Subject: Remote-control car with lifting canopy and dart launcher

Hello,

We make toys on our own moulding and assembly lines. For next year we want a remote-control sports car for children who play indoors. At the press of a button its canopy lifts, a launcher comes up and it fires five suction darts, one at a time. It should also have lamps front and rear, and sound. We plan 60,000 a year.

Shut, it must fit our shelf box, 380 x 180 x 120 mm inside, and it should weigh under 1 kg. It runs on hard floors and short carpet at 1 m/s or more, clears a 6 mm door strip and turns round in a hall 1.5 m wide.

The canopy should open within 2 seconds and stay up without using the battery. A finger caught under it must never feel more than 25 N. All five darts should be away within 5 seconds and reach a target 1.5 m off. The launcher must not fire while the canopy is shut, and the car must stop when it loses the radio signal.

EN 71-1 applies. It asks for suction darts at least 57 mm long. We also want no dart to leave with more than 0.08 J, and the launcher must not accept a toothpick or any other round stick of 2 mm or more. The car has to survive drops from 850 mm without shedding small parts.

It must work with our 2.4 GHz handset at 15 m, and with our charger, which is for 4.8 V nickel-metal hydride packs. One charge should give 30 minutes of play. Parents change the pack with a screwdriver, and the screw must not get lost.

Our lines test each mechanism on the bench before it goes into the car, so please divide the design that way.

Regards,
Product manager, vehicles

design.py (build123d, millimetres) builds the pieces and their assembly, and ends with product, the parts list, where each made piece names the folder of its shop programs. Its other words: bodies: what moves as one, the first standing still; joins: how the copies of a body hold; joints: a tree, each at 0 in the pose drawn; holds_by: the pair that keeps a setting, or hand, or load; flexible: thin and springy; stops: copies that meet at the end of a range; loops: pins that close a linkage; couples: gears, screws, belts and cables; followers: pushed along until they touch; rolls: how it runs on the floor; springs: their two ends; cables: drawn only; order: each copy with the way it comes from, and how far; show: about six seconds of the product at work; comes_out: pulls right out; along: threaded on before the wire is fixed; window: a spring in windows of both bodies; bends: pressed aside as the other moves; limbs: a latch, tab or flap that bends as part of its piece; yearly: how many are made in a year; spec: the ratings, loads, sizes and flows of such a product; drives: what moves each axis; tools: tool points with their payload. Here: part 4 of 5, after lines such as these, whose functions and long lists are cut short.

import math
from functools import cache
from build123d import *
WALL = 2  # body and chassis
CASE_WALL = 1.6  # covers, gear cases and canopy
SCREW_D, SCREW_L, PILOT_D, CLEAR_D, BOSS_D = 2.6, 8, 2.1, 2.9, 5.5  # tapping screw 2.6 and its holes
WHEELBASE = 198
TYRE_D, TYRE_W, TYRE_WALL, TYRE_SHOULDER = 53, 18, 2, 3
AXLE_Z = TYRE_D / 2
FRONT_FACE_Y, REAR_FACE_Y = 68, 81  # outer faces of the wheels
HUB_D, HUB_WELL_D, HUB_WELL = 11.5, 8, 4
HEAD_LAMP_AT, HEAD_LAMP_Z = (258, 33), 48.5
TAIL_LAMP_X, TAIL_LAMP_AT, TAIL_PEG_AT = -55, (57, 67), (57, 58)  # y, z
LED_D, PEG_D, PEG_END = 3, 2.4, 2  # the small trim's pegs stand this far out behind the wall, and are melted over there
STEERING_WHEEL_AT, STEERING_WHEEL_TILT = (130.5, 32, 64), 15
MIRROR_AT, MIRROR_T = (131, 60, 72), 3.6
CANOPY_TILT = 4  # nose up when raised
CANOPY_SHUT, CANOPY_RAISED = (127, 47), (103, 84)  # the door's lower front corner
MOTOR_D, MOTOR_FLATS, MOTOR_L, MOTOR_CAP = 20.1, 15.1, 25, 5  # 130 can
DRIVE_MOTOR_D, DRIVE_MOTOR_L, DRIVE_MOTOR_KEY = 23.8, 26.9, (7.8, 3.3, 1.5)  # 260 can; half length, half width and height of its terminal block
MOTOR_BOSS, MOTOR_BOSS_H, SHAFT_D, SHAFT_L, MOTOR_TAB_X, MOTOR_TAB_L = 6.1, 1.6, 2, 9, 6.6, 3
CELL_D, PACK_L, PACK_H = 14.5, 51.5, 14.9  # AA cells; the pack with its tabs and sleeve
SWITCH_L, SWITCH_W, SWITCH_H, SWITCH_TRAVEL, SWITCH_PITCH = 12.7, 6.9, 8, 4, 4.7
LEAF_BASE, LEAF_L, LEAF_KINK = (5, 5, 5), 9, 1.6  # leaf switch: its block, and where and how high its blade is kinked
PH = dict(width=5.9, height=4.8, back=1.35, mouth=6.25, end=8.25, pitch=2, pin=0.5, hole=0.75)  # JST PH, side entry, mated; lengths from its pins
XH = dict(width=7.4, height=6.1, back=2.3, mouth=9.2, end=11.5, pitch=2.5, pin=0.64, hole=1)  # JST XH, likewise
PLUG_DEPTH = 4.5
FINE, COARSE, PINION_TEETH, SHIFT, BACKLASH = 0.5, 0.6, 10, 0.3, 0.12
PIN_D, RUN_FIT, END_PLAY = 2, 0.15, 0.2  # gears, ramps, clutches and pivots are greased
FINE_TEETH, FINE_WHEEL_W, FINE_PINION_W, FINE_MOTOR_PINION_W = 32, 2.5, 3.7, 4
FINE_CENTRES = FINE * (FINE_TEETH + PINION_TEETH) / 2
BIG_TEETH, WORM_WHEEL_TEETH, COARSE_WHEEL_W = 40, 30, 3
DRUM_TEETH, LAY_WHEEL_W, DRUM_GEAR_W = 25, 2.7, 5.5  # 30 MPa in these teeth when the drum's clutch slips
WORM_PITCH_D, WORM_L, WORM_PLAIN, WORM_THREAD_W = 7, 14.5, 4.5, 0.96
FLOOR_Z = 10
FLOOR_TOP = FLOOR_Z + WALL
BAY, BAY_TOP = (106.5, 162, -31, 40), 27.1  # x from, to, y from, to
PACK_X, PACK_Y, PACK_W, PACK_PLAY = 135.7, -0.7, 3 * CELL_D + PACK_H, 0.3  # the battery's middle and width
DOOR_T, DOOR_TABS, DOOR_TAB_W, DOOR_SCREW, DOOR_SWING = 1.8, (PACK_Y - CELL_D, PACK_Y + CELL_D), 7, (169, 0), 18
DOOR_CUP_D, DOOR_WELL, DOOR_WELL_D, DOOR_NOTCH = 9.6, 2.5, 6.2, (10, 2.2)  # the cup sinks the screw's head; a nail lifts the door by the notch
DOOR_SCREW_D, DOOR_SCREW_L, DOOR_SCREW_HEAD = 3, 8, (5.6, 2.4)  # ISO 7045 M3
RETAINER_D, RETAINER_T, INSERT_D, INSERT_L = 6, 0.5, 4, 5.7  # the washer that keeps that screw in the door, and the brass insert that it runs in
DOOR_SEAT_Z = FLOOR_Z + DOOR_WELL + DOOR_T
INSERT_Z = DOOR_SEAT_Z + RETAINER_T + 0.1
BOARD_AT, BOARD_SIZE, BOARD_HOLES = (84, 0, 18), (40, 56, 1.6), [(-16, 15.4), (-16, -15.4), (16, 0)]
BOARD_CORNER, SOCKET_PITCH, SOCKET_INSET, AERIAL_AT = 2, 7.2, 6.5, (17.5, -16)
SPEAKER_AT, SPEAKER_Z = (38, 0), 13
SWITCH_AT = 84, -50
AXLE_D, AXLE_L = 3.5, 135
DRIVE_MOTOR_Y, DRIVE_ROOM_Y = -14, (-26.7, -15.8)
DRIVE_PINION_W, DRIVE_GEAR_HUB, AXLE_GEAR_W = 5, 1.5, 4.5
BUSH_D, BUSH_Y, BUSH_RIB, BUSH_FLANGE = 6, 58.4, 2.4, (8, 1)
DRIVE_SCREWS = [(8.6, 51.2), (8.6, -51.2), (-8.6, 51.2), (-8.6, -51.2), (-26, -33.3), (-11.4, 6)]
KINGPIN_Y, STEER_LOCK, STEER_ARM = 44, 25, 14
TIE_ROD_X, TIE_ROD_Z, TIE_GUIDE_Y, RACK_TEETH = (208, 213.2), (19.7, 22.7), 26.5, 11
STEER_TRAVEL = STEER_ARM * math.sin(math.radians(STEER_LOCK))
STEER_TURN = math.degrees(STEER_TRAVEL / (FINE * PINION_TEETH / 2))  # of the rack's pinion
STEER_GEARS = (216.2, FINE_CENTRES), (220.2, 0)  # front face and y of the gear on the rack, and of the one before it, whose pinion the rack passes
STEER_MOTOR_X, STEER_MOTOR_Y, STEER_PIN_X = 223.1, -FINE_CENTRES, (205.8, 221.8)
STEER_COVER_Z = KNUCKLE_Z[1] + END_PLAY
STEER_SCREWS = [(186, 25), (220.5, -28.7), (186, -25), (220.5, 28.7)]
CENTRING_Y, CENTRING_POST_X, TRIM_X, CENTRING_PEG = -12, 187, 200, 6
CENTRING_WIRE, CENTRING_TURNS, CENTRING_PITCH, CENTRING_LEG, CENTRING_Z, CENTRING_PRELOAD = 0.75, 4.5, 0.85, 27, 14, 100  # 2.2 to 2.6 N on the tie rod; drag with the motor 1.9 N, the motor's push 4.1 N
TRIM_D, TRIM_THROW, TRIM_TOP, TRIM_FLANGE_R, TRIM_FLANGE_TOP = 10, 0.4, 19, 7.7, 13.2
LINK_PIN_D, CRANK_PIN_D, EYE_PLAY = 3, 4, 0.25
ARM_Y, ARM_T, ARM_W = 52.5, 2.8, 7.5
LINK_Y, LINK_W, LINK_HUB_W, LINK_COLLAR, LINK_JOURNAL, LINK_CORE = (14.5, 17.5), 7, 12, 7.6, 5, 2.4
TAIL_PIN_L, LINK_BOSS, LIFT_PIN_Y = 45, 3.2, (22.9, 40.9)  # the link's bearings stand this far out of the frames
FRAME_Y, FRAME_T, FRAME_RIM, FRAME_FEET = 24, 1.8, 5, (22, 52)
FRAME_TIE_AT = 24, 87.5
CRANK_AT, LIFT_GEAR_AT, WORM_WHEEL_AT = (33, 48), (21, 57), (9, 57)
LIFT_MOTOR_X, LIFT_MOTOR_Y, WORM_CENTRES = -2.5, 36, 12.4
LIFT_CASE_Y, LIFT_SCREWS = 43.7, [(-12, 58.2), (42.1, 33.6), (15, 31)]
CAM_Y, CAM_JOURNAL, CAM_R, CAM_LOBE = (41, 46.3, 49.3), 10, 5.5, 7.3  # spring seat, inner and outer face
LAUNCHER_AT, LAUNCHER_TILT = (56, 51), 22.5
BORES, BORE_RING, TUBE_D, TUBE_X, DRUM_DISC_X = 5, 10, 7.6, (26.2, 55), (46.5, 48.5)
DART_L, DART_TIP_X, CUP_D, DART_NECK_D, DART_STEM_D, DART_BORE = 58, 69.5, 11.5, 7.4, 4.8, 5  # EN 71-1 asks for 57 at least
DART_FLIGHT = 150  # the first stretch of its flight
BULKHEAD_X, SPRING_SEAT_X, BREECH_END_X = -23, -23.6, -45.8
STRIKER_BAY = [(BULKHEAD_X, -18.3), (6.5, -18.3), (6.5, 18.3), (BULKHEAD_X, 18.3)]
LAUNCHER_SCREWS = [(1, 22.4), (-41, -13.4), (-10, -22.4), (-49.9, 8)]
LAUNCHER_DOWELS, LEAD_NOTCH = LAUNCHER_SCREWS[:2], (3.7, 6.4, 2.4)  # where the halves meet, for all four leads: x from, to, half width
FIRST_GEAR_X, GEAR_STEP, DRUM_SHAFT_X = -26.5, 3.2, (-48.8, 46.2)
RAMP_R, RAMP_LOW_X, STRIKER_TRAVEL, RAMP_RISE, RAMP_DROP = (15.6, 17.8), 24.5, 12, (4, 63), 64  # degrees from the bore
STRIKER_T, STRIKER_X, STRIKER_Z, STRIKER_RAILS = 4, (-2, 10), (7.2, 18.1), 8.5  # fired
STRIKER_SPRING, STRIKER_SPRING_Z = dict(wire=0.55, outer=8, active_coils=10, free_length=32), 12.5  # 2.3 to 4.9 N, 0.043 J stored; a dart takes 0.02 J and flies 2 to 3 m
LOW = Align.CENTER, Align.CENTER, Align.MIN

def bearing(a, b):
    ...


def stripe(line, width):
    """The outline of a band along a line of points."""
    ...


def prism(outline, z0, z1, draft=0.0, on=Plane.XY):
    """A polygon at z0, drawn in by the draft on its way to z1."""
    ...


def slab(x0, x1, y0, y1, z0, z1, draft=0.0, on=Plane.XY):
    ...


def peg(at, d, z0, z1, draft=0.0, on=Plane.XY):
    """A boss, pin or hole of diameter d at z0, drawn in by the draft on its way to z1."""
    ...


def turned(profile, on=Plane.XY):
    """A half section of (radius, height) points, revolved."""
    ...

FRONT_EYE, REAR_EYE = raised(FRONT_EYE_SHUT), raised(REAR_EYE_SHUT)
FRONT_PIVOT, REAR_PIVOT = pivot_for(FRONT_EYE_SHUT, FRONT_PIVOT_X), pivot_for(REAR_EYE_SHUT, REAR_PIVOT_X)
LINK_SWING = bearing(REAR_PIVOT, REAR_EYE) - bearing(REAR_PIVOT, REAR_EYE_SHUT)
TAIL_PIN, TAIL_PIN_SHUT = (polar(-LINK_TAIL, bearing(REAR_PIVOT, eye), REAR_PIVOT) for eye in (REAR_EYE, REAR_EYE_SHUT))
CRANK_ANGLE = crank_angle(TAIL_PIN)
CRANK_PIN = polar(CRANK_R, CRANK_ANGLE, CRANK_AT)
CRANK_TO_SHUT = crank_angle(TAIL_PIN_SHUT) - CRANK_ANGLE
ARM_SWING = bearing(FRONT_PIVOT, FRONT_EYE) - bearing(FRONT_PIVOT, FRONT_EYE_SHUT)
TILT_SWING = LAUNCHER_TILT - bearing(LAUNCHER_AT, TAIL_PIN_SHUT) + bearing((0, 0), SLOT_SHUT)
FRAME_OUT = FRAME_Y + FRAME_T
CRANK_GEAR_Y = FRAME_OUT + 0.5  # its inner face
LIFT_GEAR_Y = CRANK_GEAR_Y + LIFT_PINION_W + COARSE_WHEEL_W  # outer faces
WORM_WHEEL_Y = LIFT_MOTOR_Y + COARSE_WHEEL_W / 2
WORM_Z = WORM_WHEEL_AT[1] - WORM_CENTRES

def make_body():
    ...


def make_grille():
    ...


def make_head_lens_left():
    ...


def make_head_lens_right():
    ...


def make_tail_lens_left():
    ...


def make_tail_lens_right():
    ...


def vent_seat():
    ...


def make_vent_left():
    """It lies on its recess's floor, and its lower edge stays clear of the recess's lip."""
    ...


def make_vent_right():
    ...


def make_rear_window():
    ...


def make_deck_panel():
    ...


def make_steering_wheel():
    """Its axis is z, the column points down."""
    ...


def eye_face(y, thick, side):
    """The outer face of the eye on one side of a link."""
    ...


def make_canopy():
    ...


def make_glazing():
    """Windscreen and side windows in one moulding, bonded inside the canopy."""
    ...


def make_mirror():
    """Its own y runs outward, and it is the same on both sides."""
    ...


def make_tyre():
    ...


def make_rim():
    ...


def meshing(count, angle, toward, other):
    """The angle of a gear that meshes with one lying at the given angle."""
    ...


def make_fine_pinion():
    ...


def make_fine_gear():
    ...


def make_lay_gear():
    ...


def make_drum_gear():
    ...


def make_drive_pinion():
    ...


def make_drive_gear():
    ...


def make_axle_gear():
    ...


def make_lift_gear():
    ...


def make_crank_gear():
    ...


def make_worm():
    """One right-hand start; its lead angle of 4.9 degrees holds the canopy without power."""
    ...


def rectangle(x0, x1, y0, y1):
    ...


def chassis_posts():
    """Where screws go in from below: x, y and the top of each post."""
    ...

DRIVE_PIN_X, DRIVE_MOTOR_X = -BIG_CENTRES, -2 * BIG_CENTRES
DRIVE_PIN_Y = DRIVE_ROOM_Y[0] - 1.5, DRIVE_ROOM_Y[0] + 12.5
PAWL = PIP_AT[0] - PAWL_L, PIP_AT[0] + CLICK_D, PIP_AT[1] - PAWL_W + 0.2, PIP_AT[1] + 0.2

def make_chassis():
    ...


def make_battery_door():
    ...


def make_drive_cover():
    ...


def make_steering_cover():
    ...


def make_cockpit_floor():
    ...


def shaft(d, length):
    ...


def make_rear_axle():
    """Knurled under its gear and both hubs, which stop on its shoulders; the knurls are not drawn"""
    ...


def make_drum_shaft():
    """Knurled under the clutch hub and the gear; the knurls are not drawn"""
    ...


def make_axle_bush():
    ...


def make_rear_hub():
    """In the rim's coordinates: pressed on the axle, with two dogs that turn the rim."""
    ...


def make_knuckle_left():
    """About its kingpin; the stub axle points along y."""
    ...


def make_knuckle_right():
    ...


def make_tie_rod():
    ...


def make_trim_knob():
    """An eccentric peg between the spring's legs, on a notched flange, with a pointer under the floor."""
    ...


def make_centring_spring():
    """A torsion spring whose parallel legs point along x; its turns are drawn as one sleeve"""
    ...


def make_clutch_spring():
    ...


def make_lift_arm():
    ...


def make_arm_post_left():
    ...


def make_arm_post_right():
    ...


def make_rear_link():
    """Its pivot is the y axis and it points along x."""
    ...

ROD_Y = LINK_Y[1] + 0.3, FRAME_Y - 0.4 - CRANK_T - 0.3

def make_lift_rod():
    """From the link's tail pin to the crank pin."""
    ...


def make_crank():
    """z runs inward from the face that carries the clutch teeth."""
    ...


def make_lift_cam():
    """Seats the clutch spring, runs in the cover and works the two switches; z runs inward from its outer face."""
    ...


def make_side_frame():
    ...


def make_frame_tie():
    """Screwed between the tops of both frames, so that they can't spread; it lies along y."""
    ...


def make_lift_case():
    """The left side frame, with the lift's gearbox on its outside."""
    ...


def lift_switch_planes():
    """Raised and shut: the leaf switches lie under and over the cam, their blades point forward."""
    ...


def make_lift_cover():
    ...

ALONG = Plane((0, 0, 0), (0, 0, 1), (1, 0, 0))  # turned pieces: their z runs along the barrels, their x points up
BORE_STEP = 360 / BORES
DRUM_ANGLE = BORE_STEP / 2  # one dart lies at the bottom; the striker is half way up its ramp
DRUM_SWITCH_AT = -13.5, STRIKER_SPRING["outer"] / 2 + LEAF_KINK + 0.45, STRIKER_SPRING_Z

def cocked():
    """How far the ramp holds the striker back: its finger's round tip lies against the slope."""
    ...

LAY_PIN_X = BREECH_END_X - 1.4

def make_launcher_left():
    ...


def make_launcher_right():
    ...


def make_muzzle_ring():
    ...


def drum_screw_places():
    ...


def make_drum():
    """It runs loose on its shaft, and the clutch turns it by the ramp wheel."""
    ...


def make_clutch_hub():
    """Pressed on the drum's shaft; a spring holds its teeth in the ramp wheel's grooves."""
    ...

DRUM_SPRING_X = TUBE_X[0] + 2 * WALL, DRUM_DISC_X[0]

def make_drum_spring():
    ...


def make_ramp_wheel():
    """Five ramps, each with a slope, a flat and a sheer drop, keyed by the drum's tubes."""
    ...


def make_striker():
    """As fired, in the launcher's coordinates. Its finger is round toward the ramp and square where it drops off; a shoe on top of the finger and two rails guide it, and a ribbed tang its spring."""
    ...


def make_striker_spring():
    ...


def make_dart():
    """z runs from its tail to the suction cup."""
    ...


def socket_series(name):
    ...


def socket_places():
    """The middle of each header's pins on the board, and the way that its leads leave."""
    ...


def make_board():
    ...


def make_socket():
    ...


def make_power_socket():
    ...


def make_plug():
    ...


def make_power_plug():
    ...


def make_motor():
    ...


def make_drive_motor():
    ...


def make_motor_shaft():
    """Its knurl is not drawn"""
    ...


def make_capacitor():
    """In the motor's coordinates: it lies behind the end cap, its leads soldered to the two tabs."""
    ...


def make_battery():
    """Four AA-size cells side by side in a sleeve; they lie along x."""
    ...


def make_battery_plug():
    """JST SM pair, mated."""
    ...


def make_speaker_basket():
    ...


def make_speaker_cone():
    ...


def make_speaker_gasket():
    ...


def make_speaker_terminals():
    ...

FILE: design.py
def make_switch():
    with BuildPart() as body:
        Box(SWITCH_L, SWITCH_W, SWITCH_H, align=LOW)
        add(slab(-4.1, 4.1, -1.6, 1.6, SWITCH_H - 1, SWITCH_H), mode=Mode.SUBTRACT)
        add([slab(x - 0.6, x + 0.6, -0.2, 0.2, -3.2, 0) for x in (-SWITCH_PITCH, 0, SWITCH_PITCH)])
    return body.part


def make_switch_lever():
    return slab(-SWITCH_TRAVEL, 0, -1.5, 1.5, SWITCH_H - 0.95, SWITCH_H + 4)


def make_leaf_switch():
    """Its block and fixed blade; the blades point along x and are pressed toward +y."""
    long, thick, wide = LEAF_BASE
    with BuildPart() as block:
        add([slab(-long, 0, -1, thick - 1, -wide / 2, wide / 2), slab(0, LEAF_L - 1, 1.1, 1.3, -1.25, 1.25)])
    return block.part


def make_leaf_blade():
    return prism(stripe([(0, 0), (LEAF_L - 2, 0), (LEAF_L, 0.14 - LEAF_KINK), (LEAF_L + 2, 0)], 0.2), -1.25, 1.25)


def make_led():
    with BuildPart() as led:
        add([peg((0, 0), LED_D + 0.8, 0, 1), peg((0, 0), LED_D, 1, 3.66)])
        with Locations((0, 0, 3.66)):
            Sphere(LED_D / 2)
        add([slab(x - 0.25, x + 0.25, -0.25, 0.25, -4, 0) for x in (-1.27, 1.27)])
    return led.part


def make_screw():
    r, length = SCREW_D / 2, SCREW_L
    with BuildPart() as screw:
        add(turned([(0, -length), (0.25, -length), (r, 2.1 - length), (r, 0), (2.45, 0), (2.45, 1.25), (1.65, 2.15), (0, 2.15)]))
        add([slab(-a, a, -b, b, 2.2, 0.8, 10) for a, b in ((1.4, 0.35), (0.35, 1.4))], mode=Mode.SUBTRACT)
    return screw.part


def make_door_screw():
    r, (head_d, head_h) = DOOR_SCREW_D / 2, DOOR_SCREW_HEAD
    with BuildPart() as screw:
        add(turned([(0, -DOOR_SCREW_L), (r - 0.35, -DOOR_SCREW_L), (r, 0.35 - DOOR_SCREW_L), (r, 0), (head_d / 2, 0), (head_d / 2, 1.1), (1.6, head_h), (0, head_h)]))
        add([slab(-a, a, -b, b, head_h + 0.05, 0.8, 10) for a, b in ((1.5, 0.4), (0.4, 1.5))], mode=Mode.SUBTRACT)
    return screw.part


def make_retainer():
    """The screw is wound through it once, and then its lips sit in the thread; the lips are not drawn"""
    return turned(rectangle(DOOR_SCREW_D / 2, RETAINER_D / 2, 0, RETAINER_T))


def make_insert():
    return turned(rectangle(DOOR_SCREW_D / 2, INSERT_D / 2, -INSERT_L, 0))


def make_grooved_pin():
    """ISO 8746, 3 x 8; the ridges that grip are left off"""
    with BuildPart() as pin:
        add(turned([(0, -8), (1.2, -8), (1.5, -7.1), (1.5, 0), (2.6, 0), (2.6, 1.8), (0, 1.8)]))
        fillet(pin.edges().group_by(Axis.Z)[-1], 1.6)
    return pin.part


# ================================================================ Places
X, Y, Z = Vector(1, 0, 0), Vector(0, 1, 0), Vector(0, 0, 1)


def place(origin, axis, toward=None, turn=0.0):
    return Plane(origin, toward or (Z if abs(axis.X) > 0.9 else X), axis).location * Rot(0, 0, turn)


def in_side_view(at, y, turn=0.0):
    return place((at[0], y, at[1]), -Y, turn=turn)


HERE = Location()
RAISED = Pos(CANOPY_RAISED[0], 0, CANOPY_RAISED[1]) * Rot(0, -CANOPY_TILT, 0) * Pos(-CANOPY_SHUT[0], 0, -CANOPY_SHUT[1])
TILTED = Pos(LAUNCHER_AT[0], 0, LAUNCHER_AT[1]) * Rot(0, -LAUNCHER_TILT, 0)
DRUM = TILTED * ALONG.location * Rot(0, 0, DRUM_ANGLE)
SIDES = 1, -1  # left, right
VENTS = [place(*[Vector(v.X, side * v.Y, v.Z) for v in (vent_seat().origin, vent_seat().z_dir, vent_seat().x_dir)]) for side in SIDES]
WHEELS = [place((x, side * y, AXLE_Z), Y * side, turn=turn * side) for x, y, turn in ((0, REAR_FACE_Y, 14), (WHEELBASE, FRONT_FACE_Y, -23)) for side in SIDES]
MOTORS = [in_side_view((DRIVE_MOTOR_X, AXLE_Z), DRIVE_MOTOR_Y), place((STEER_MOTOR_X, STEER_MOTOR_Y, AXLE_Z), -X, Y), place((LIFT_MOTOR_X, LIFT_MOTOR_Y, WORM_Z), X), TILTED * place((BULKHEAD_X + 0.1, 0, -FINE_CENTRES), -X, Y)]
MOTOR_BACKS = [at * Pos(0, 0, MOTOR_L - length) for at, length in zip(MOTORS, (DRIVE_MOTOR_L, MOTOR_L, MOTOR_L, MOTOR_L))]  # where a 130 can with the same tabs would lie
STEER_ANGLE = meshing(FINE_TEETH, 0, 180, PINION_TEETH)
STEER_TRAIN = [place((x, y, AXLE_Z), -X, Y, turn) for (x, y), turn in zip(STEER_GEARS, (0, STEER_ANGLE))]
DRIVE_GEAR_ANGLE = meshing(PINION_TEETH, 0, 0, BIG_TEETH)
LIFT_GEAR_ANGLE = meshing(BIG_TEETH, CRANK_ANGLE, bearing(CRANK_AT, LIFT_GEAR_AT), PINION_TEETH)
WORM_WHEEL_ANGLE = meshing(WORM_WHEEL_TEETH, LIFT_GEAR_ANGLE, 180, PINION_TEETH)
WORM_ANGLE = -360 * ((WORM_WHEEL_AT[0] - LIFT_MOTOR_X - 2 - WORM_PLAIN) / (math.pi * COARSE) + (WORM_WHEEL_ANGLE + 90) * WORM_WHEEL_TEETH / 360)
FIRE_ANGLES = [0.0]  # from the drum's gear back to the motor's pinion
for count, toward in zip((DRUM_TEETH, *[FINE_TEETH] * 4), (0, 180, 0, 180, 180)):
    FIRE_ANGLES.append(meshing(count, FIRE_ANGLES[-1], toward, PINION_TEETH) % 360)
FIRE_GEARS = [TILTED * place((FIRST_GEAR_X - k * GEAR_STEP, 0, FINE_CENTRES * (k % 2)), -X, turn=FIRE_ANGLES[4 - k]) for k in range(5)]
DARTS = [DRUM * Rot(0, 0, k * BORE_STEP) * Pos(BORE_RING, 0, DART_TIP_X - DART_L) for k in range(BORES)]
CANOPY_PINS = [place((x, side * (eye_face(y, thick, out) + 0.05 * out), z), Y * side * out) for (x, z), y, thick, out in ((REAR_EYE, sum(LINK_Y) / 2, LINK_Y[1] - LINK_Y[0], 1), (FRONT_EYE, ARM_Y, ARM_T, -1)) for side in SIDES]
LEAF_SWITCHES = [*[plane.location for plane in lift_switch_planes()], TILTED * Pos(*DRUM_SWITCH_AT)]
LAMPS = [*[place((HEAD_LAMP_AT[0], side * HEAD_LAMP_AT[1], HEAD_LAMP_Z - 3), Z, Y) for side in SIDES], *[place((TAIL_LAMP_X, side * TAIL_LAMP_AT[0], TAIL_LAMP_AT[1]), -X) for side in SIDES]]
PLUGS = {name: Pos(BOARD_AT[0] + x, y, BOARD_AT[2] + BOARD_SIZE[2]) * Rot(0, 0, way) for name, (x, y, way) in socket_places().items()}
SWITCH = place((*SWITCH_AT, FLOOR_TOP + SWITCH_H), -Z)
SPEAKER = place((*SPEAKER_AT, SPEAKER_Z), -Z, turn=180)
BATTERY = Pos(PACK_X, PACK_Y, FLOOR_Z + DOOR_T + PACK_H / 2)
BATTERY_PLUG = Pos((BAY[0] + BAY[1]) / 2, BAY[3] - 5.4, FLOOR_Z + DOOR_T)
FROM_BELOW = [place((x, y, z - WALL), -Z) for x, y, z in chassis_posts()]
SCREWS = {
    "body": FROM_BELOW[:6], "cockpit": FROM_BELOW[6:10], "frames": FROM_BELOW[10:14], "posts": FROM_BELOW[14:],
    "drive": [Pos(*at, AXLE_Z + WALL) for at in DRIVE_SCREWS],
    "steering": [Pos(*at, STEER_COVER_Z + CASE_WALL) for at in STEER_SCREWS],
    "lift": [place((x, LIFT_CASE_Y + CASE_WALL, z), Y) for x, z in LIFT_SCREWS],
    "cam": [place((CRANK_AT[0], CAM_Y[2], CRANK_AT[1]), Y)],
    "launcher": [TILTED * in_side_view(at, -WALL) for at in LAUNCHER_SCREWS],
    "wheels": [wheel * Pos(0, 0, END_PLAY * (k > 1) - HUB_WELL) for k, wheel in enumerate(WHEELS)],
    "tie": [place((FRAME_TIE_AT[0], side * FRAME_OUT, FRAME_TIE_AT[1]), Y * side) for side in SIDES],
    "drum": [DRUM * place((*at, TUBE_X[0]), -Z) for at in drum_screw_places()],
    "board": [Pos(BOARD_AT[0] + x, y, BOARD_AT[2] + BOARD_SIZE[2]) for x, y in BOARD_HOLES],
}

if __name__ == "__main__":
    tyre, rim, hub, bush, screw = make_tyre(), make_rim(), make_rear_hub(), make_axle_bush(), make_screw()
    motor, motor_shaft, fine_gear, fine_pinion, lift_gear = make_motor(), make_motor_shaft(), make_fine_gear(), make_fine_pinion(), make_lift_gear()
    wing_mirror, arm, dart, led, plug, power_plug, grooved_pin = make_mirror(), make_lift_arm(), make_dart(), make_led(), make_plug(), make_power_plug(), make_grooved_pin()
    leaf_switch, leaf_blade, capacitor, socket, power_socket = make_leaf_switch(), make_leaf_blade(), make_capacitor(), make_socket(), make_power_socket()
    lift_pin, steering_pin = (shaft(PIN_D, round(end - start)) for start, end in (LIFT_PIN_Y, STEER_PIN_X))
    assembly = Compound(children=[
        HERE * make_chassis(),  # Chassis-1
        HERE * make_body(),  # Body-1
        HERE * make_grille(),  # Grille-1
        HERE * make_head_lens_left(),  # Head lens left-1
        HERE * make_head_lens_right(),  # Head lens right-1
        HERE * make_tail_lens_left(),  # Tail lens left-1
        HERE * make_tail_lens_right(),  # Tail lens right-1
        VENTS[0] * make_vent_left(),  # Vent left-1
        VENTS[1] * make_vent_right(),  # Vent right-1
        HERE * make_rear_window(),  # Rear window-1
        HERE * make_deck_panel(),  # Deck panel-1
        Pos(*STEERING_WHEEL_AT) * Rot(0, STEERING_WHEEL_TILT - 90, 0) * make_steering_wheel(),  # Steering wheel-1
        HERE * make_cockpit_floor(),  # Cockpit floor-1
        HERE * make_battery_door(),  # Battery door-1
        place((*DOOR_SCREW, FLOOR_Z + DOOR_WELL), -Z) * make_door_screw(),  # Door screw-1
        Pos(*DOOR_SCREW, DOOR_SEAT_Z) * make_retainer(),  # Door screw retainer-1
        place((*DOOR_SCREW, INSERT_Z), -Z) * make_insert(),  # Door insert-1
        RAISED * make_canopy(),  # Canopy-1
        RAISED * make_glazing(),  # Glazing-1
        *[RAISED * Pos(MIRROR_AT[0], side * MIRROR_AT[1], MIRROR_AT[2]) * Rot(0, 0, 90 - 90 * side) * wing_mirror for side in SIDES],  # Mirror
        *[wheel * tyre for wheel in WHEELS],  # Tyre
        *[wheel * rim for wheel in WHEELS],  # Rim
        MOTORS[0] * make_drive_motor(),  # Drive motor-1
        MOTORS[0] * make_motor_shaft(),  # Drive motor shaft-1
        *[at * motor for at in MOTORS[1:]],  # Motor
        *[at * motor_shaft for at in MOTORS[1:]],  # Motor shaft
        *[at * capacitor for at in MOTOR_BACKS],  # Capacitor
        MOTORS[0] * Pos(0, 0, 2.5) * make_drive_pinion(),  # Drive pinion-1
        in_side_view((DRIVE_PIN_X, AXLE_Z), DRIVE_ROOM_Y[1] - END_PLAY - DRIVE_GEAR_HUB, DRIVE_GEAR_ANGLE) * make_drive_gear(),  # Drive gear-1

        in_side_view((DRIVE_PIN_X, AXLE_Z), DRIVE_PIN_Y[1]) * shaft(PIN_D, 14),  # Drive pin-1
        in_side_view((0, AXLE_Z), DRIVE_ROOM_Y[0] + END_PLAY + AXLE_GEAR_W + 0.5, meshing(PINION_TEETH, DRIVE_GEAR_ANGLE, 0, BIG_TEETH)) * make_axle_gear(),  # Axle gear-1
        in_side_view((0, AXLE_Z), AXLE_L / 2) * make_rear_axle(),  # Rear axle-1
        *[place((0, side * BUSH_Y, AXLE_Z), Y * side) * bush for side in SIDES],  # Axle bush
        *[wheel * hub for wheel in WHEELS[:2]],  # Rear hub
        HERE * make_drive_cover(),  # Drive cover-1
        Pos(WHEELBASE, KINGPIN_Y) * make_knuckle_left(),  # Knuckle left-1
        Pos(WHEELBASE, -KINGPIN_Y) * make_knuckle_right(),  # Knuckle right-1
        HERE * make_tie_rod(),  # Tie rod-1
        Pos(TRIM_X - TRIM_THROW, CENTRING_Y) * make_trim_knob(),  # Trim knob-1
        Pos(CENTRING_POST_X, CENTRING_Y, CENTRING_Z) * make_centring_spring(),  # Centring spring-1
        *[place((STEER_PIN_X[0], y, AXLE_Z), X) * steering_pin for _, y in STEER_GEARS],  # Steering pin
        HERE * make_steering_cover(),  # Steering cover-1
        *[at * fine_gear for at in (*FIRE_GEARS[:3], *STEER_TRAIN)],  # Fine gear
        MOTORS[1] * Pos(0, 0, 2) * Rot(0, 0, meshing(FINE_TEETH, STEER_ANGLE, 180, PINION_TEETH)) * fine_pinion,  # Fine pinion-1
        TILTED * place((FIRST_GEAR_X + 0.5, 0, -FINE_CENTRES), -X, turn=FIRE_ANGLES[5]) * fine_pinion,  # Fine pinion-2
        HERE * make_lift_case(),  # Lift case-1
        HERE * make_lift_cover(),  # Lift cover-1
        HERE * make_side_frame(),  # Side frame-1
        Pos(FRAME_TIE_AT[0], 0, FRAME_TIE_AT[1]) * make_frame_tie(),  # Frame tie-1
        MOTORS[2] * Pos(0, 0, 2) * Rot(0, 0, WORM_ANGLE) * make_worm(),  # Worm-1
        in_side_view(WORM_WHEEL_AT, WORM_WHEEL_Y, WORM_WHEEL_ANGLE) * lift_gear,  # Lift gear-1
        in_side_view(LIFT_GEAR_AT, LIFT_GEAR_Y, LIFT_GEAR_ANGLE) * lift_gear,  # Lift gear-2
        *[place((x, LIFT_PIN_Y[0], z), Y) * lift_pin for x, z in (WORM_WHEEL_AT, LIFT_GEAR_AT)],  # Lift pin
        in_side_view(CRANK_AT, CRANK_GEAR_Y, CRANK_ANGLE) * make_crank(),  # Crank-1
        in_side_view(CRANK_AT, CRANK_GEAR_Y, CRANK_ANGLE) * make_crank_gear(),  # Crank gear-1
        in_side_view(CRANK_AT, CAM_Y[0]) * make_clutch_spring(),  # Clutch spring-1
        in_side_view(CRANK_AT, CAM_Y[2], CRANK_ANGLE) * make_lift_cam(),  # Lift cam-1
        place((TAIL_PIN[0], ROD_Y[0], TAIL_PIN[1]), Y, turn=-bearing(TAIL_PIN, CRANK_PIN)) * make_lift_rod(),  # Lift rod-1
        Pos(REAR_PIVOT[0], 0, REAR_PIVOT[1]) * Rot(0, -bearing(REAR_PIVOT, REAR_EYE), 0) * make_rear_link(),  # Rear link-1
        in_side_view(TAIL_PIN, TAIL_PIN_L / 2) * shaft(LINK_PIN_D, TAIL_PIN_L),  # Tail pin-1
        HERE * make_arm_post_left(),  # Arm post left-1
        HERE * make_arm_post_right(),  # Arm post right-1
        *[in_side_view(FRONT_PIVOT, side * ARM_Y, bearing(FRONT_PIVOT, FRONT_EYE)) * arm for side in SIDES],  # Lift arm
        *[place((FRONT_PIVOT[0], side * (ARM_Y - ARM_T / 2 - 0.15), FRONT_PIVOT[1]), Y * -side) * grooved_pin for side in SIDES],  # Arm pivot
        *[at * grooved_pin for at in CANOPY_PINS],  # Canopy pin
        TILTED * make_launcher_left(),  # Launcher left-1
        TILTED * make_launcher_right(),  # Launcher right-1
        TILTED * ALONG.location * make_muzzle_ring(),  # Muzzle ring-1
        DRUM * make_drum(),  # Drum-1
        DRUM * make_ramp_wheel(),  # Ramp wheel-1
        DRUM * make_clutch_hub(),  # Clutch hub-1
        DRUM * Pos(0, 0, DRUM_SPRING_X[0]) * make_drum_spring(),  # Drum spring-1
        DRUM * Pos(0, 0, DRUM_SHAFT_X[0]) * make_drum_shaft(),  # Drum shaft-1
        FIRE_GEARS[3] * make_lay_gear(),  # Lay gear-1
        FIRE_GEARS[4] * make_drum_gear(),  # Drum gear-1
        TILTED * place((LAY_PIN_X, 0, FINE_CENTRES), X) * shaft(PIN_D, 20),  # Lay pin-1
        TILTED * Pos(-cocked(), 0, 0) * make_striker(),  # Striker-1
        TILTED * place((SPRING_SEAT_X, 0, STRIKER_SPRING_Z), X) * make_striker_spring(),  # Striker spring-1
        *[at * dart for at in DARTS],  # Dart
        Pos(*BOARD_AT) * make_board(),  # Board-1
        *[at * socket for name, at in PLUGS.items() if socket_series(name) is PH],  # Socket
        *[at * power_socket for name, at in PLUGS.items() if socket_series(name) is XH],  # Power socket
        *[at * plug for name, at in PLUGS.items() if socket_series(name) is PH],  # Plug
        *[at * power_plug for name, at in PLUGS.items() if socket_series(name) is XH],  # Power plug
        BATTERY * make_battery(),  # Battery-1
        BATTERY_PLUG * make_battery_plug(),  # Battery plug-1
        SWITCH * make_switch(),  # Power switch-1
        SWITCH * make_switch_lever(),  # Switch lever-1
        SPEAKER * make_speaker_basket(),  # Speaker basket-1
        SPEAKER * make_speaker_cone(),  # Speaker cone-1
        SPEAKER * make_speaker_gasket(),  # Speaker gasket-1
        SPEAKER * make_speaker_terminals(),  # Speaker terminals-1
        *[at * leaf_switch for at in LEAF_SWITCHES],  # Leaf switch
        *[at * leaf_blade for at in LEAF_SWITCHES],  # Leaf blade
        *[at * led for at in LAMPS],  # Lamp
        *[at * screw for group in SCREWS.values() for at in group],  # Screw
    ])


# ================================================================ Product
def spot(location, *point):
    return [round(v, 3) for v in (location * Pos(*point)).position]


def way(location, *direction):
    return [round(a - b, 5) for a, b in zip((location * Pos(*direction)).position, location.position)]


def copies(name, *numbers):
    return [f"{name}-{n}" for n in numbers]


def screws(group):
    before = sum(len(SCREWS[g]) for g in list(SCREWS)[:list(SCREWS).index(group)])
    return copies("Screw", *range(before + 1, before + len(SCREWS[group]) + 1))


def hinge(name, on, moves, location, **more):
    return {"name": name, "type": "hinge", "on": on, "moves": moves, "at": spot(location, 0, 0, 0), "axis": way(location, 0, 0, 1), **more}


def geared(follows, drive, ratio, *between):
    return {"follows": follows, "drive": drive, "ratio": ratio, "between": list(between)}


def put(*names, come=Z, travel=60, **more):
    return {"put": list(names), "from": list(come), "travel": travel, **more}


def connector(name, kind):
    """The copy that is this lead's "Socket" or "Plug"."""
    alike = [other for other in PLUGS if socket_series(other) is socket_series(name)]
    return f"{'Power ' + kind.lower() if socket_series(name) is XH else kind}-{alike.index(name) + 1}"


def plug_in(*names):
    return [put(connector(name, "Plug"), come=way(PLUGS[name], 1, 0, 0), travel=PLUG_DEPTH + 1) for name in names]


def rolled_in(group, pitch_point, axis, away, out, angle=20, clear=3):
    """A gear is lowered beside its mate and rolls into mesh about their pitch point."""
    return {"put": [group], "turn": {"at": list(pitch_point), "axis": list(axis), "angle": angle}, "path": [list((away + out * 0.6).normalized() * clear), list(out * 60)]}


def shot(k):
    """The drum turns to the ramp's edge; then the striker drops, and the dart in line with it leaves."""
    edge = k * BORE_STEP + RAMP_DROP - DRUM_ANGLE
    return {"move": {"fire": edge}, "seconds": 0.4}, {"move": {"fire": edge + BORE_STEP - RAMP_DROP, f"dart {BORES - k}": DART_FLIGHT}, "seconds": 0.25}


def wire(d, colour, points, moving=()):
    """A lead through points on the chassis, then through points in the launcher's own coordinates."""
    stops = [("chassis", Vector(p)) for p in points] + [("launcher", Vector(spot(TILTED, *p))) for p in moving]
    heading = lambda k: (stops[min(k + 1, len(stops) - 1)][1] - stops[max(k - 1, 0)][1]).normalized()
    return {"d": d, "finish": colour + " plastic", "through": [[body, [round(v, 2) for v in p], [round(v, 3) for v in heading(k)]] for k, (body, p) in enumerate(stops)]}


def from_plug(name, pin):
    """Pin 1 takes the red lead, and is plus wherever a pair has a polarity."""
    series = socket_series(name)
    return [spot(PLUGS[name], series["end"] + out, (pin - 1.5) * series["pitch"], series["height"] / 2) for out in (0, 2.5)]


def twin(d, name, run, ends=((), ()), moving=((), ())):
    """Two leads from a plug, one above the other along their run, each to its own end."""
    return [wire(d, colour, [*from_plug(name, k + 1), *[(x, y, z + side * d * 0.55) for x, y, z in run], *ends[k]], moving[k]) for k, (side, colour) in enumerate(zip(SIDES, ("red", "black")))]


def motor_ends(k, reach=4):
    return [[spot(MOTOR_BACKS[k], side * MOTOR_TAB_X, 0, -MOTOR_L - MOTOR_TAB_L - out) for out in (reach, 0)] for side in SIDES]


def leaf_ends(at):
    return [[spot(at, -LEAF_BASE[0] - out, y, 0) for out in (2.5, 0)] for y in (0, 1.3)]


def lamp_end(k, side):
    return [spot(LAMPS[k], side * 1.27, 0, -4 - out) for out in (3, 0)]


MOTOR_WIRE, SIGNAL_WIRE = 1.3, 0.9  # 24 and 28 AWG
NOTCH_X, NOTCH_Z = sum(LEAD_NOTCH[:2]) / 2, STRIKER_BAY[0][1] - CASE_WALL
# Each lamp lead lies in a loop through two forks, so that the body can lie beside the chassis while it is plugged in, and be lowered from above
HEAD_LOOP = [(101, -36.5, 19), (108, -38, 15), (125, -38, 14), (138, -38, 14), (150, -38.5, 14), (156, -46, 14), (150, -54.5, 14), (138, -55, 14), (127, -55, 14.5), (121, -50, 18), (127, -45, 23), (150, -42, 29), (164, -29, 35)]
TAIL_LOOP = [(74, -39, 20), (67, -46.5, 17), (56, -47.5, 15), (44, -50.5, 14), (30, -51, 14), (20, -50.5, 14), (15, -44.5, 14), (20, -38.5, 14), (30, -38, 14), (40, -38, 14.5), (46, -41, 19), (41, -44, 25), (25, -44, 31)]
# Rails: 4.8 V, 3 A peak, from the NiMH pack by its plug, the resettable fuse F1, the slide switch and Q1, which blocks a reversed pack; 3.3 V, 30 mA, from the board's regulator.
# Drive motor, 1.5 A at stall: a full bridge, Q24 to Q27, plug "drive", with a resettable fuse of its own, F2, that holds 0.6 A and trips by 1.2 A; U1 also reads its current.
# Steering motor: Q30 to Q33, with R2 that limits it to 0.4 A, plug "steer". Lift and firing motors, 0.8 A each at stall: Q20 to Q23, plug "lift", and a half bridge, Q28 and Q29, plug "fire".
# Every transistor has its own gate line: U1 turns one side off 20 us before it turns the other on, and chops a low side only. Each motor has 100 nF across its tabs.
# Leaf switches: inputs of U1, plugs "raised", "shut" and "drum". Speaker: Q2, plug "speaker". Lamps, two in series: Q3, plugs "head lamps" and "tail lamps".
# U1 must stop the motors when the radio is lost or the drive stalls, fire only when raised, brake the drum when its switch closes, so that the striker parks
# clear of the darts, and time out lift and firing; its program, the handset and the charger are left out
CABLES = [
    *twin(MOTOR_WIRE, "drive", [(56.5, 10, 19), (52, 16, 15.5), (40, 19.5, 14.5), (24, 19.5, 14.5), (8, 21, 14.5), (-12, 23, 17), (-27, 23, 23)], motor_ends(0)),
    *twin(MOTOR_WIRE, "lift", [(75, 39, 20), (67, 46.3, 17), (56, 47, 15), (42, 43, 14), (30, 42, 14), (10, 41, 15), (-15, 40, 19), (-33, 38, 26), (-42, 37, 36)], motor_ends(2, 5)),
    *twin(MOTOR_WIRE, "steer", [(94, -38, 23), (101, -39, 24.5), (112, -37.5, 24.5), (135, -36.5, 25), (152, -34, 31), (165, -18, 35), (182, -11, 45), (198, -10.5, 47.5), (236, -10.5, 43), (252, -10.5, 40.5), (257.5, -10.5, 33)], motor_ends(1, 5)),
    *twin(SIGNAL_WIRE, "raised", [(81, 41, 22.5), (70, 47, 22.5), (56, 48.5, 23), (35, 51, 27), (17, 54, 33), (12, 51, 38)], leaf_ends(LEAF_SWITCHES[0])),
    *twin(SIGNAL_WIRE, "shut", [(87, 42, 24.5), (72, 48, 25.5), (56, 49.5, 26), (35, 55, 31), (12, 56, 42), (10, 51, 53)], leaf_ends(LEAF_SWITCHES[1])),
    *twin(MOTOR_WIRE, "switch", [(83.5, -40, 24.5), (83.5, -45, 28)], [[spot(SWITCH, x, 0, -3.2 - out) for out in (3, 0)] for x in (0, -SWITCH_PITCH)]),
    *twin(SIGNAL_WIRE, "speaker", [(54, -9, 20), (46, -10, 19)], [[spot(SPEAKER, side * 1.35 - x, -8.9, -3.9 - out) for x, out in ((2, 1.5), (0, 0))] for side in SIDES]),
    *twin(MOTOR_WIRE, "battery", [(103, 37.5, 22), (108, 35, 22), (114, 34.5, 18)], [[spot(BATTERY_PLUG, -12 - out, side * 1.25, 3.2) for out in (4, 0)] for side in SIDES]),
    *[wire(MOTOR_WIRE, colour, [*[spot(BATTERY_PLUG, 12 + out, side * 1.25, 3.2) for out in (0, 4)], spot(BATTERY_PLUG, 21 + side, 0, 7), spot(BATTERY_PLUG, 19 + 2 * side, -2.5, 10.5), spot(BATTERY, 19 + 2 * side, 28.3, 3.6)]) for side, colour in zip(SIDES, ("red", "black"))],
    *twin(MOTOR_WIRE, "fire", [(66, -33.2, 24), (62.5, -28, 26), (61, -18, 26.5), (60, -8, 26.5)],
          moving=[[(NOTCH_X - 0.6, y, NOTCH_Z - 2), (NOTCH_X - 0.6, y, NOTCH_Z + 2.5), (NOTCH_X - 0.5, side * 5, -15), (NOTCH_X - 0.5, side * MOTOR_TAB_X, -FINE_CENTRES - 1)] for side, y in zip(SIDES, (0, -1.5))]),
    *twin(SIGNAL_WIRE, "drum", [(66.5, 33.2, 24), (62.5, 28, 26), (61, 18, 26.5), (60, 8, 26.5)],
          moving=[[(NOTCH_X + dx, 1.7, NOTCH_Z - 2), (NOTCH_X + dx, 1.8, NOTCH_Z + 2), (NOTCH_X + dx, 7.5, -16), (NOTCH_X + dx, 9, -10), (3 + dx, 8, -2), (-4, 7 + dx, 2), (-17, 7 + dx, 2.5), (-21.7, 7 + dx, 5.5), (-21.7, 6.5 + dx, 9.5), *end]
                  for dx, end in zip((-0.55, 0.55), leaf_ends(Pos(*DRUM_SWITCH_AT)))]),
    *twin(SIGNAL_WIRE, "head lamps", [*HEAD_LOOP, (181, -19, 45), (198, -18, 47.5), (235, -18, 43), (252, -20, 41)], [[(256, -29, 35), *lamp_end(1, 1)], [(261, 0, 36), (257, 26, 35), *lamp_end(0, -1)]]),
    wire(SIGNAL_WIRE, "white", [*lamp_end(1, -1)[::-1], (257, -33, 33), (260, -22, 31), (263, 0, 31), (260, 22, 31), (257, 33, 33), *lamp_end(0, 1)]),
    *twin(SIGNAL_WIRE, "tail lamps", [*TAIL_LOOP, (0, -42, 38), (-25, -42, 52), (-42, -43, 62)], [[(-45, -51, 67), *lamp_end(3, 1)], [(-47, -25, 66), (-47, 30, 66), (-45, 50, 66), *lamp_end(2, -1)]]),
    wire(SIGNAL_WIRE, "white", [*lamp_end(3, -1)[::-1], (-45.5, -51, 64.5), (-50, -35, 69), (-50, 35, 69), (-45.5, 51, 69), *lamp_end(2, 1)]),
    wire(SIGNAL_WIRE, "white", [(BOARD_AT[0] + AERIAL_AT[0], AERIAL_AT[1] + y, BOARD_AT[2] + BOARD_SIZE[2] + z) for y, z in ((0, 0), (0.5, 2.5), (4, 5), (14, 5.3), (28, 5.3))]),  # the 31 mm aerial; its far end is free
]

YELLOW, BLACK, GREY, GUNMETAL, RED = "#ffdc00 plastic", "black plastic", "#8c8c86 plastic", "#55524a paint", "#c8101e plastic"
MOULDED = {
    ("ABS", YELLOW): ["Body", "Canopy", "Rim"],
    ("TPE", YELLOW): ["Mirror"],  # soft, so that a knock bends its stalk
    ("ABS", BLACK): ["Chassis", "Battery door", "Glazing", "Vent left", "Vent right", "Steering wheel", "Drum", "Drive cover", "Steering cover", "Lift case", "Lift cover", "Side frame", "Frame tie", "Trim knob"],
    ("ABS", GREY): ["Lift arm", "Arm post left", "Arm post right", "Rear link"],
    ("ABS", "#55565a plastic"): ["Rear window", "Deck panel"],
    ("ABS", "#38372f plastic"): ["Cockpit floor"],
    ("ABS", "silver paint"): ["Grille"],
    ("ABS", GUNMETAL): ["Launcher left", "Launcher right"],
    ("ABS", "chrome"): ["Muzzle ring"],
    ("PS", RED): ["Head lens left", "Head lens right", "Tail lens left", "Tail lens right"],
    ("TPE", "black rubber"): ["Tyre"],
    ("TPE", "#f0141e plastic"): ["Dart"],
    ("acetal (POM)", "white plastic"): ["Drive gear", "Fine gear", "Lay gear", "Drum gear", "Lift gear", "Axle bush", "Rear hub", "Knuckle left", "Knuckle right", "Crank", "Lift cam", "Striker", "Clutch hub"],
    ("PA6", "#e8e0c8 plastic"): ["Drive pinion", "Axle gear", "Fine pinion", "Worm", "Crank gear", "Tie rod", "Lift rod", "Ramp wheel"],
}
OTHERS = {"Rear axle": ("cold-heading steel C10C", "nickel"), "Drum shaft": ("bolt steel 23MnB4", "nickel"), "Board": ("FR4", "green"), **{name: ("spring steel", "steel") for name in ("Clutch spring", "Striker spring", "Drum spring")}}
MOTOR_NAME, SWITCH_NAME, LEAF_NAME = "small brushed DC motor 130, 6 V, 12500 rpm, knurled shaft", "slide switch SPDT, 12.7 x 6.9, 4 mm travel, lever 4", "leaf switch, normally open, 0.5 mm to close, 12 V 0.5 A"
SPEAKER_NAME, DRIVE_MOTOR_NAME = "small loudspeaker 28 x 5, 8 ohm, 0.5 W", "small brushed DC motor 260, 4.5 V, 9800 rpm, knurled shaft"
FINE_RATIO, BIG_RATIO, FINE_WHEEL_R = FINE_TEETH / PINION_TEETH, BIG_TEETH / PINION_TEETH, FINE * FINE_TEETH / 2
AHEAD, BACK, UP = (Vector(way(TILTED, *axis)) for axis in (X, -X, Z))
CANOPY_DOWN = Vector(way(RAISED, 0, 0, -1))
CENTRING_TIPS = [[CENTRING_POST_X + CENTRING_LEG, CENTRING_Y + side * (CENTRING_PEG + CENTRING_WIRE) / 2, CENTRING_Z + rise] for side, rise in zip(SIDES, (0, CENTRING_TURNS * CENTRING_PITCH))]
WHEEL_SCREWS, TIE_SCREWS = screws("wheels"), screws("tie")
MOTOR_CANS, MOTOR_SHAFTS = (["Drive " + name.lower() + "-1", *copies(name, 1, 2, 3)] for name in ("Motor", "Motor shaft"))
FIRE_TRAIN = [*copies("Fine gear", 1, 2, 3), "Lay gear-1"]
PINIONS = {"drive": "Drive pinion-1", "steering": "Fine pinion-1", "lift": "Worm-1", "firing": "Fine pinion-2"}
LINK_ASIDE = 45  # turned so far, the rear link passes the launcher's fin
AXLE = place((0, 0, AXLE_Z), Y)

product = {
    "name": "Remote-control car with lifting canopy and dart launcher",
    "yearly": 60000,
    "pieces": {
        **{name: {"folder": name.lower().replace(" ", "_"), "material": material, "finish": finish} for name, (material, finish) in {**{n: kind for kind, names in MOULDED.items() for n in names}, **OTHERS}.items()},
        "Centring spring": {"folder": "centring_spring", "material": "spring steel", "finish": "steel", "flexible": True},
        "Drive motor": {"bought": DRIVE_MOTOR_NAME, "material": "steel", "finish": "zinc steel", "grams": 27.7},
        "Drive motor shaft": {"bought": DRIVE_MOTOR_NAME, "material": "steel", "finish": "steel", "grams": 0.27},
        "Motor": {"bought": MOTOR_NAME, "material": "steel", "finish": "zinc steel", "grams": 16.6},
        "Motor shaft": {"bought": MOTOR_NAME, "material": "steel", "finish": "steel", "grams": 0.27},
        "Capacitor": {"bought": "ceramic capacitor 100 nF 50 V, axial leads", "finish": "#d8a030 plastic", "grams": 0.1},
        "Battery": {"bought": "NiMH battery pack 4 x AA, 4.8 V 700 mAh, with resettable fuse and keyed plug", "finish": "#2a8a4a plastic", "grams": 85},
        "Battery plug": {"bought": "JST SM connector pair, 2 poles, 3 A", "material": "PA6", "finish": BLACK, "grams": 1.2},
        "Socket": {"bought": "JST PH side-entry header S2B-PH-K, 2 poles, 2 A", "material": "PA6", "finish": "white plastic", "grams": 0.2},
        "Plug": {"bought": "JST PH plug PHR-2 with crimps, 2 poles, 2 A", "material": "PA6", "finish": "white plastic", "grams": 0.1},
        "Power socket": {"bought": "JST XH side-entry header S2B-XH-A, 2 poles, 3 A", "material": "PA6", "finish": "white plastic", "grams": 0.4},
        "Power plug": {"bought": "JST XH plug XHP-2 with crimps, 2 poles, 3 A", "material": "PA6", "finish": "white plastic", "grams": 0.2},
        "Power switch": {"bought": SWITCH_NAME, "material": "zinc steel", "finish": "zinc steel", "grams": 1.54},
        "Switch lever": {"bought": SWITCH_NAME, "material": "pom", "finish": BLACK, "grams": 0.3},
        "Leaf switch": {"bought": LEAF_NAME, "material": "PA6", "finish": BLACK, "grams": 0.25},
        "Leaf blade": {"bought": LEAF_NAME, "material": "phosphor bronze", "finish": "brass", "grams": 0.05, "flexible": True},
        "Speaker basket": {"bought": SPEAKER_NAME, "material": "zinc steel", "finish": "zinc steel", "grams": 5.2},
        "Speaker cone": {"bought": SPEAKER_NAME, "material": "paper or polyester film", "finish": "black", "grams": 0.16, "flexible": True},
        "Speaker gasket": {"bought": SPEAKER_NAME, "material": "grey board", "finish": "grey", "grams": 0.08},
        "Speaker terminals": {"bought": SPEAKER_NAME, "material": "epoxy board with solder pads", "finish": "green", "grams": 0.03},
        "Lamp": {"bought": "LED 3", "finish": RED},
        "Screw": {"bought": "TAPPING 2.6x8"}, "Door screw": {"bought": "ISO7045 M3x8"}, "Door insert": {"bought": "INSERT M3x5.7"},
        "Door screw retainer": {"bought": "captive-screw retaining washer M3, 6 x 0.5, nylon", "material": "PA6", "finish": "white plastic", "grams": 0.01},
        "Steering pin": {"bought": "ISO2338 2x16"}, "Drive pin": {"bought": "ISO2338 2x14"}, "Lift pin": {"bought": "ISO2338 2x18"}, "Lay pin": {"bought": "ISO2338 2x20"}, "Tail pin": {"bought": f"ISO2338 3x{TAIL_PIN_L}"},
        **{name: {"bought": "grooved pin 3 x 8, round head, steel, ISO 8746", "material": "steel", "finish": "zinc steel", "grams": 0.62} for name in ("Arm pivot", "Canopy pin")},
    },
    "bodies": {
        "chassis": ["Chassis-1"],
        "rear axle": ["Rear axle-1", "Axle gear-1", *copies("Rear hub", 1, 2), *copies("Rim", 1, 2), *copies("Tyre", 1, 2), *WHEEL_SCREWS[:2]],
        "drive gear": ["Drive gear-1"], "drive rotor": ["Drive motor shaft-1", "Drive pinion-1"],
        "left knuckle": ["Knuckle left-1", WHEEL_SCREWS[2]], "right knuckle": ["Knuckle right-1", WHEEL_SCREWS[3]],
        "left wheel": ["Rim-3", "Tyre-3"], "right wheel": ["Rim-4", "Tyre-4"],
        "tie rod": ["Tie rod-1"], "rack gear": ["Fine gear-4"], "steering gear": ["Fine gear-5"], "steering rotor": ["Motor shaft-1", "Fine pinion-1"], "trim knob": ["Trim knob-1"],
        "crank": ["Crank-1", "Crank gear-1", "Clutch spring-1", "Lift cam-1", *screws("cam")],  # the gear turns on the crank when the clutch slips
        "lift gear": ["Lift gear-2"], "worm wheel": ["Lift gear-1"], "lift rotor": ["Motor shaft-2", "Worm-1"],
        "rod": ["Lift rod-1"], "rear link": ["Rear link-1", "Tail pin-1"], "left arm": ["Lift arm-1"], "right arm": ["Lift arm-2"],
        "canopy": ["Canopy-1", "Glazing-1", *copies("Mirror", 1, 2), *copies("Canopy pin", 1, 2, 3, 4)],
        "launcher": ["Launcher left-1", "Launcher right-1", "Muzzle ring-1", "Motor-3", "Capacitor-4", "Lay pin-1", "Striker spring-1", "Leaf switch-3", "Leaf blade-3", *screws("launcher")],
        "drum": ["Drum-1", "Ramp wheel-1", "Drum shaft-1", "Drum gear-1", "Clutch hub-1", "Drum spring-1", *screws("drum")],  # the drum turns on its shaft when the clutch slips
        **{f"fire gear {k}": [name] for k, name in enumerate(FIRE_TRAIN, 1)}, "fire rotor": ["Motor shaft-3", "Fine pinion-2"],
        "striker": ["Striker-1"], **{f"dart {k}": [f"Dart-{k}"] for k in range(1, BORES + 1)},
        "switch lever": ["Switch lever-1"],
    },
    "joins": [
        *[[name + "-1", "Body-1", "glue"] for name in ("Grille", "Tail lens left", "Tail lens right", "Vent left", "Vent right", "Rear window", "Deck panel", "Steering wheel")],
        ["Head lens left-1", "Grille-1", "glue"], ["Head lens right-1", "Grille-1", "glue"], ["Glazing-1", "Canopy-1", "glue"], ["Mirror-1", "Canopy-1", "glue"], ["Mirror-2", "Canopy-1", "glue"],
        ["Lamp-1", "Head lens left-1", "glue"], ["Lamp-2", "Head lens right-1", "glue"], ["Lamp-3", "Body-1", "glue"], ["Lamp-4", "Body-1", "glue"],
        *[[*pair, "press"] for pair in zip(PINIONS.values(), MOTOR_SHAFTS)],
        *[[name, "Rear axle-1", "press"] for name in ("Axle gear-1", "Rear hub-1", "Rear hub-2")],
        ["Clutch hub-1", "Drum shaft-1", "press"], ["Drum gear-1", "Drum shaft-1", "press"], ["Lift pin-1", "Lift case-1", "press"], ["Lift pin-2", "Lift case-1", "press"], ["Door insert-1", "Chassis-1", "press"],
        ["Muzzle ring-1", "Launcher left-1", "glue"], ["Leaf switch-3", "Launcher left-1", "glue"], ["Leaf switch-1", "Lift cover-1", "glue"], ["Leaf switch-2", "Lift cover-1", "glue"],
        ["Tail pin-1", "Rear link-1", "press"], ["Arm pivot-1", "Arm post left-1", "press"], ["Arm pivot-2", "Arm post right-1", "press"],
        *[[f"Canopy pin-{k}", "Canopy-1" if k < 3 else "Glazing-1", "press"] for k in range(1, len(CANOPY_PINS) + 1)],
        *[[f"Capacitor-{k}", can, "solder"] for k, can in enumerate(MOTOR_CANS, 1)],
        ["Speaker gasket-1", "Chassis-1", "glue"], ["Power switch-1", "Chassis-1", "glue"],
        *[[connector(name, "Socket"), "Board-1", "solder"] for name in PLUGS], *[[connector(name, "Plug"), connector(name, "Socket"), "press"] for name in PLUGS],
    ],
    "joints": [
        hinge("drive", "chassis", "rear axle", AXLE),
        hinge("drive gear", "chassis", "drive gear", Pos(DRIVE_PIN_X, DRIVE_ROOM_Y[0] + 5) * AXLE),
        hinge("drive rotor", "chassis", "drive rotor", Pos(DRIVE_MOTOR_X, DRIVE_MOTOR_Y) * AXLE),
        hinge("left kingpin", "chassis", "left knuckle", Pos(WHEELBASE, KINGPIN_Y, AXLE_Z), range=[-STEER_LOCK, STEER_LOCK]),
        hinge("right kingpin", "chassis", "right knuckle", Pos(WHEELBASE, -KINGPIN_Y, AXLE_Z), range=[-STEER_LOCK, STEER_LOCK]),
        {"name": "tie rod", "type": "slide", "on": "chassis", "moves": "tie rod", "at": [sum(TIE_ROD_X) / 2, 0, sum(TIE_ROD_Z) / 2], "axis": [0, 1, 0], "range": [-STEER_TRAVEL, STEER_TRAVEL]},
        hinge("steer", "chassis", "rack gear", STEER_TRAIN[0] * Pos(0, 0, 3) * Rot(180, 0, 0), range=[-STEER_TURN, STEER_TURN]),
        hinge("steering gear", "chassis", "steering gear", STEER_TRAIN[1] * Pos(0, 0, 3) * Rot(180, 0, 0)),

        hinge("steering rotor", "chassis", "steering rotor", MOTORS[1] * Rot(180, 0, 0)),
        hinge("left wheel", "left knuckle", "left wheel", Pos(WHEELBASE, FRONT_FACE_Y - TYRE_W / 2) * AXLE),
        hinge("right wheel", "right knuckle", "right wheel", Pos(WHEELBASE, TYRE_W / 2 - FRONT_FACE_Y) * AXLE),
        hinge("trim", "chassis", "trim knob", Pos(TRIM_X - TRIM_THROW, CENTRING_Y, FLOOR_Z + 1), holds_by=["Trim knob-1", "Chassis-1"]),  # it also shifts the spring, and the tie rod with it
        hinge("lift", "chassis", "crank", in_side_view(CRANK_AT, FRAME_Y + 1), range=[0, CRANK_TO_SHUT]),
        hinge("lift gear", "chassis", "lift gear", in_side_view(LIFT_GEAR_AT, LIFT_GEAR_Y - 3)),
        hinge("worm wheel", "chassis", "worm wheel", in_side_view(WORM_WHEEL_AT, LIFT_MOTOR_Y)),
        hinge("lift rotor", "chassis", "lift rotor", MOTORS[2]),
        hinge("crank pin", "crank", "rod", in_side_view(CRANK_PIN, sum(ROD_Y) / 2)),
        hinge("rear link", "chassis", "rear link", in_side_view(REAR_PIVOT, 0), range=[-LINK_SWING, 0]),
        hinge("canopy", "rear link", "canopy", in_side_view(REAR_EYE, 0), range=[0, LINK_SWING - CANOPY_TILT]),
        *[hinge(f"{hand} arm", "chassis", f"{hand} arm", in_side_view(FRONT_PIVOT, side * ARM_Y), range=[-ARM_SWING, 0]) for hand, side in zip(("left", "right"), SIDES)],
        hinge("tilt", "chassis", "launcher", in_side_view(LAUNCHER_AT, 0), range=[-TILT_SWING, 0]),
        hinge("fire", "launcher", "drum", DRUM),
        *[hinge(f"fire gear {k + 1}", "launcher", f"fire gear {k + 1}", FIRE_GEARS[k] * Rot(180, 0, 0)) for k in range(4)],
        hinge("fire rotor", "launcher", "fire rotor", MOTORS[3] * Rot(180, 0, 0)),
        {"name": "striker", "type": "slide", "on": "launcher", "moves": "striker", "at": spot(TILTED, 0, 0, STRIKER_SPRING_Z), "axis": list(AHEAD), "range": [cocked() - STRIKER_TRAVEL, cocked()]},
        *[{"name": f"dart {k + 1}", "type": "slide", "on": "drum", "moves": f"dart {k + 1}", "at": spot(at, 0, 0, 30), "axis": list(AHEAD), "range": [0, DART_FLIGHT], "comes_out": True, "holds_by": [f"Dart-{k + 1}", "Drum-1"]} for k, at in enumerate(DARTS)],
        {"name": "power", "type": "slide", "on": "chassis", "moves": "switch lever", "at": spot(SWITCH, 0, 0, SWITCH_H), "axis": [1, 0, 0], "range": [0, SWITCH_TRAVEL]},
    ],
    "loops": [
        {"between": ["rod", "rear link"], "at": [TAIL_PIN[0], sum(ROD_Y) / 2, TAIL_PIN[1]], "axis": [0, 1, 0]},
        *[{"between": [f"{hand} arm", "canopy"], "at": [FRONT_EYE[0], side * ARM_Y, FRONT_EYE[1]], "axis": [0, 1, 0]} for hand, side in zip(("left", "right"), SIDES)],
        {"between": ["launcher", "rear link"], "type": "slot", "at": [TAIL_PIN[0], 1.5, TAIL_PIN[1]], "axis": [0, 1, 0], "along": list(AHEAD)},
        *[{"between": ["tie rod", f"{hand} knuckle"], "type": "slot", "at": [WHEELBASE + STEER_ARM, side * KINGPIN_Y, sum(TIE_ROD_Z) / 2], "axis": [0, 0, 1], "along": [1, 0, 0]} for hand, side in zip(("left", "right"), SIDES)],
    ],
    "couples": [
        geared("drive gear", "drive", -BIG_RATIO, "Drive gear-1", "Axle gear-1"), geared("drive rotor", "drive gear", -BIG_RATIO, "Drive pinion-1", "Drive gear-1"),
        geared("tie rod", "steer", STEER_TRAVEL / STEER_TURN, "Tie rod-1", "Fine gear-4"), geared("steering gear", "steer", -FINE_RATIO, "Fine gear-5", "Fine gear-4"),
        geared("steering rotor", "steering gear", -FINE_RATIO, "Fine pinion-1", "Fine gear-5"),
        geared("lift gear", "lift", -BIG_RATIO, "Lift gear-2", "Crank gear-1"), geared("worm wheel", "lift gear", -WORM_WHEEL_TEETH / PINION_TEETH, "Lift gear-1", "Lift gear-2"), geared("lift rotor", "worm wheel", -WORM_WHEEL_TEETH, "Worm-1", "Lift gear-1"),
        geared("fire gear 4", "fire", -DRUM_TEETH / PINION_TEETH, "Lay gear-1", "Drum gear-1"), *[geared(f"fire gear {k}", f"fire gear {k + 1}", -FINE_RATIO, *FIRE_TRAIN[k - 1:k + 1]) for k in (3, 2, 1)],
        geared("fire rotor", "fire gear 1", -FINE_RATIO, "Fine pinion-2", "Fine gear-1"),
    ],
    "limbs": [{"name": "trim pawl", "of": "Chassis-1", "box": [[PAWL[0] + 0.5, PAWL[2] - 0.5, FLOOR_Z - 0.5], [PAWL[1] + 0.5, PAWL[3] + 1, TRIM_FLANGE_TOP + 0.5]], "at": [PAWL[0] + 0.5, sum(PAWL[2:]) / 2, FLOOR_Z + 1], "axis": [0, 0, -1], "range": [0, 4]}],
    "followers": [{"joint": "striker", "between": ["Striker-1", "Ramp wheel-1"], "toward": 1}, {"joint": "trim pawl", "between": ["Chassis-1", "Trim knob-1"], "toward": -1}],
    # The striker ends its stroke with its finger on the ramp wheel's floor. Lift and tilt end where the cam's switches stop the crank.
    "stops": [{"joint": "tie rod", "at": side * STEER_TRAVEL, "between": ["Tie rod-1", "Chassis-1"]} for side in SIDES],
    "springs": [{"copy": "Striker spring-1", "from": ["launcher", spot(TILTED, SPRING_SEAT_X, 0, STRIKER_SPRING_Z)], "to": ["striker", spot(TILTED, STRIKER_X[0] - cocked(), 0, STRIKER_SPRING_Z)]},
                {"copy": "Centring spring-1", "from": ["chassis", CENTRING_TIPS[0]], "to": ["tie rod", CENTRING_TIPS[1]], "window": True}],
    "bends": [["Centring spring-1", "Trim knob-1"], ["Leaf blade-1", "Lift cam-1"], ["Leaf blade-2", "Lift cam-1"], ["Leaf blade-3", "Striker-1"]],
    "rolls": {"along": [1, 0, 0], "wheels": [["drive", "Tyre-1", "Tyre-2"], ["left wheel", "Tyre-3"], ["right wheel", "Tyre-4"]], "driven_by": "drive"},
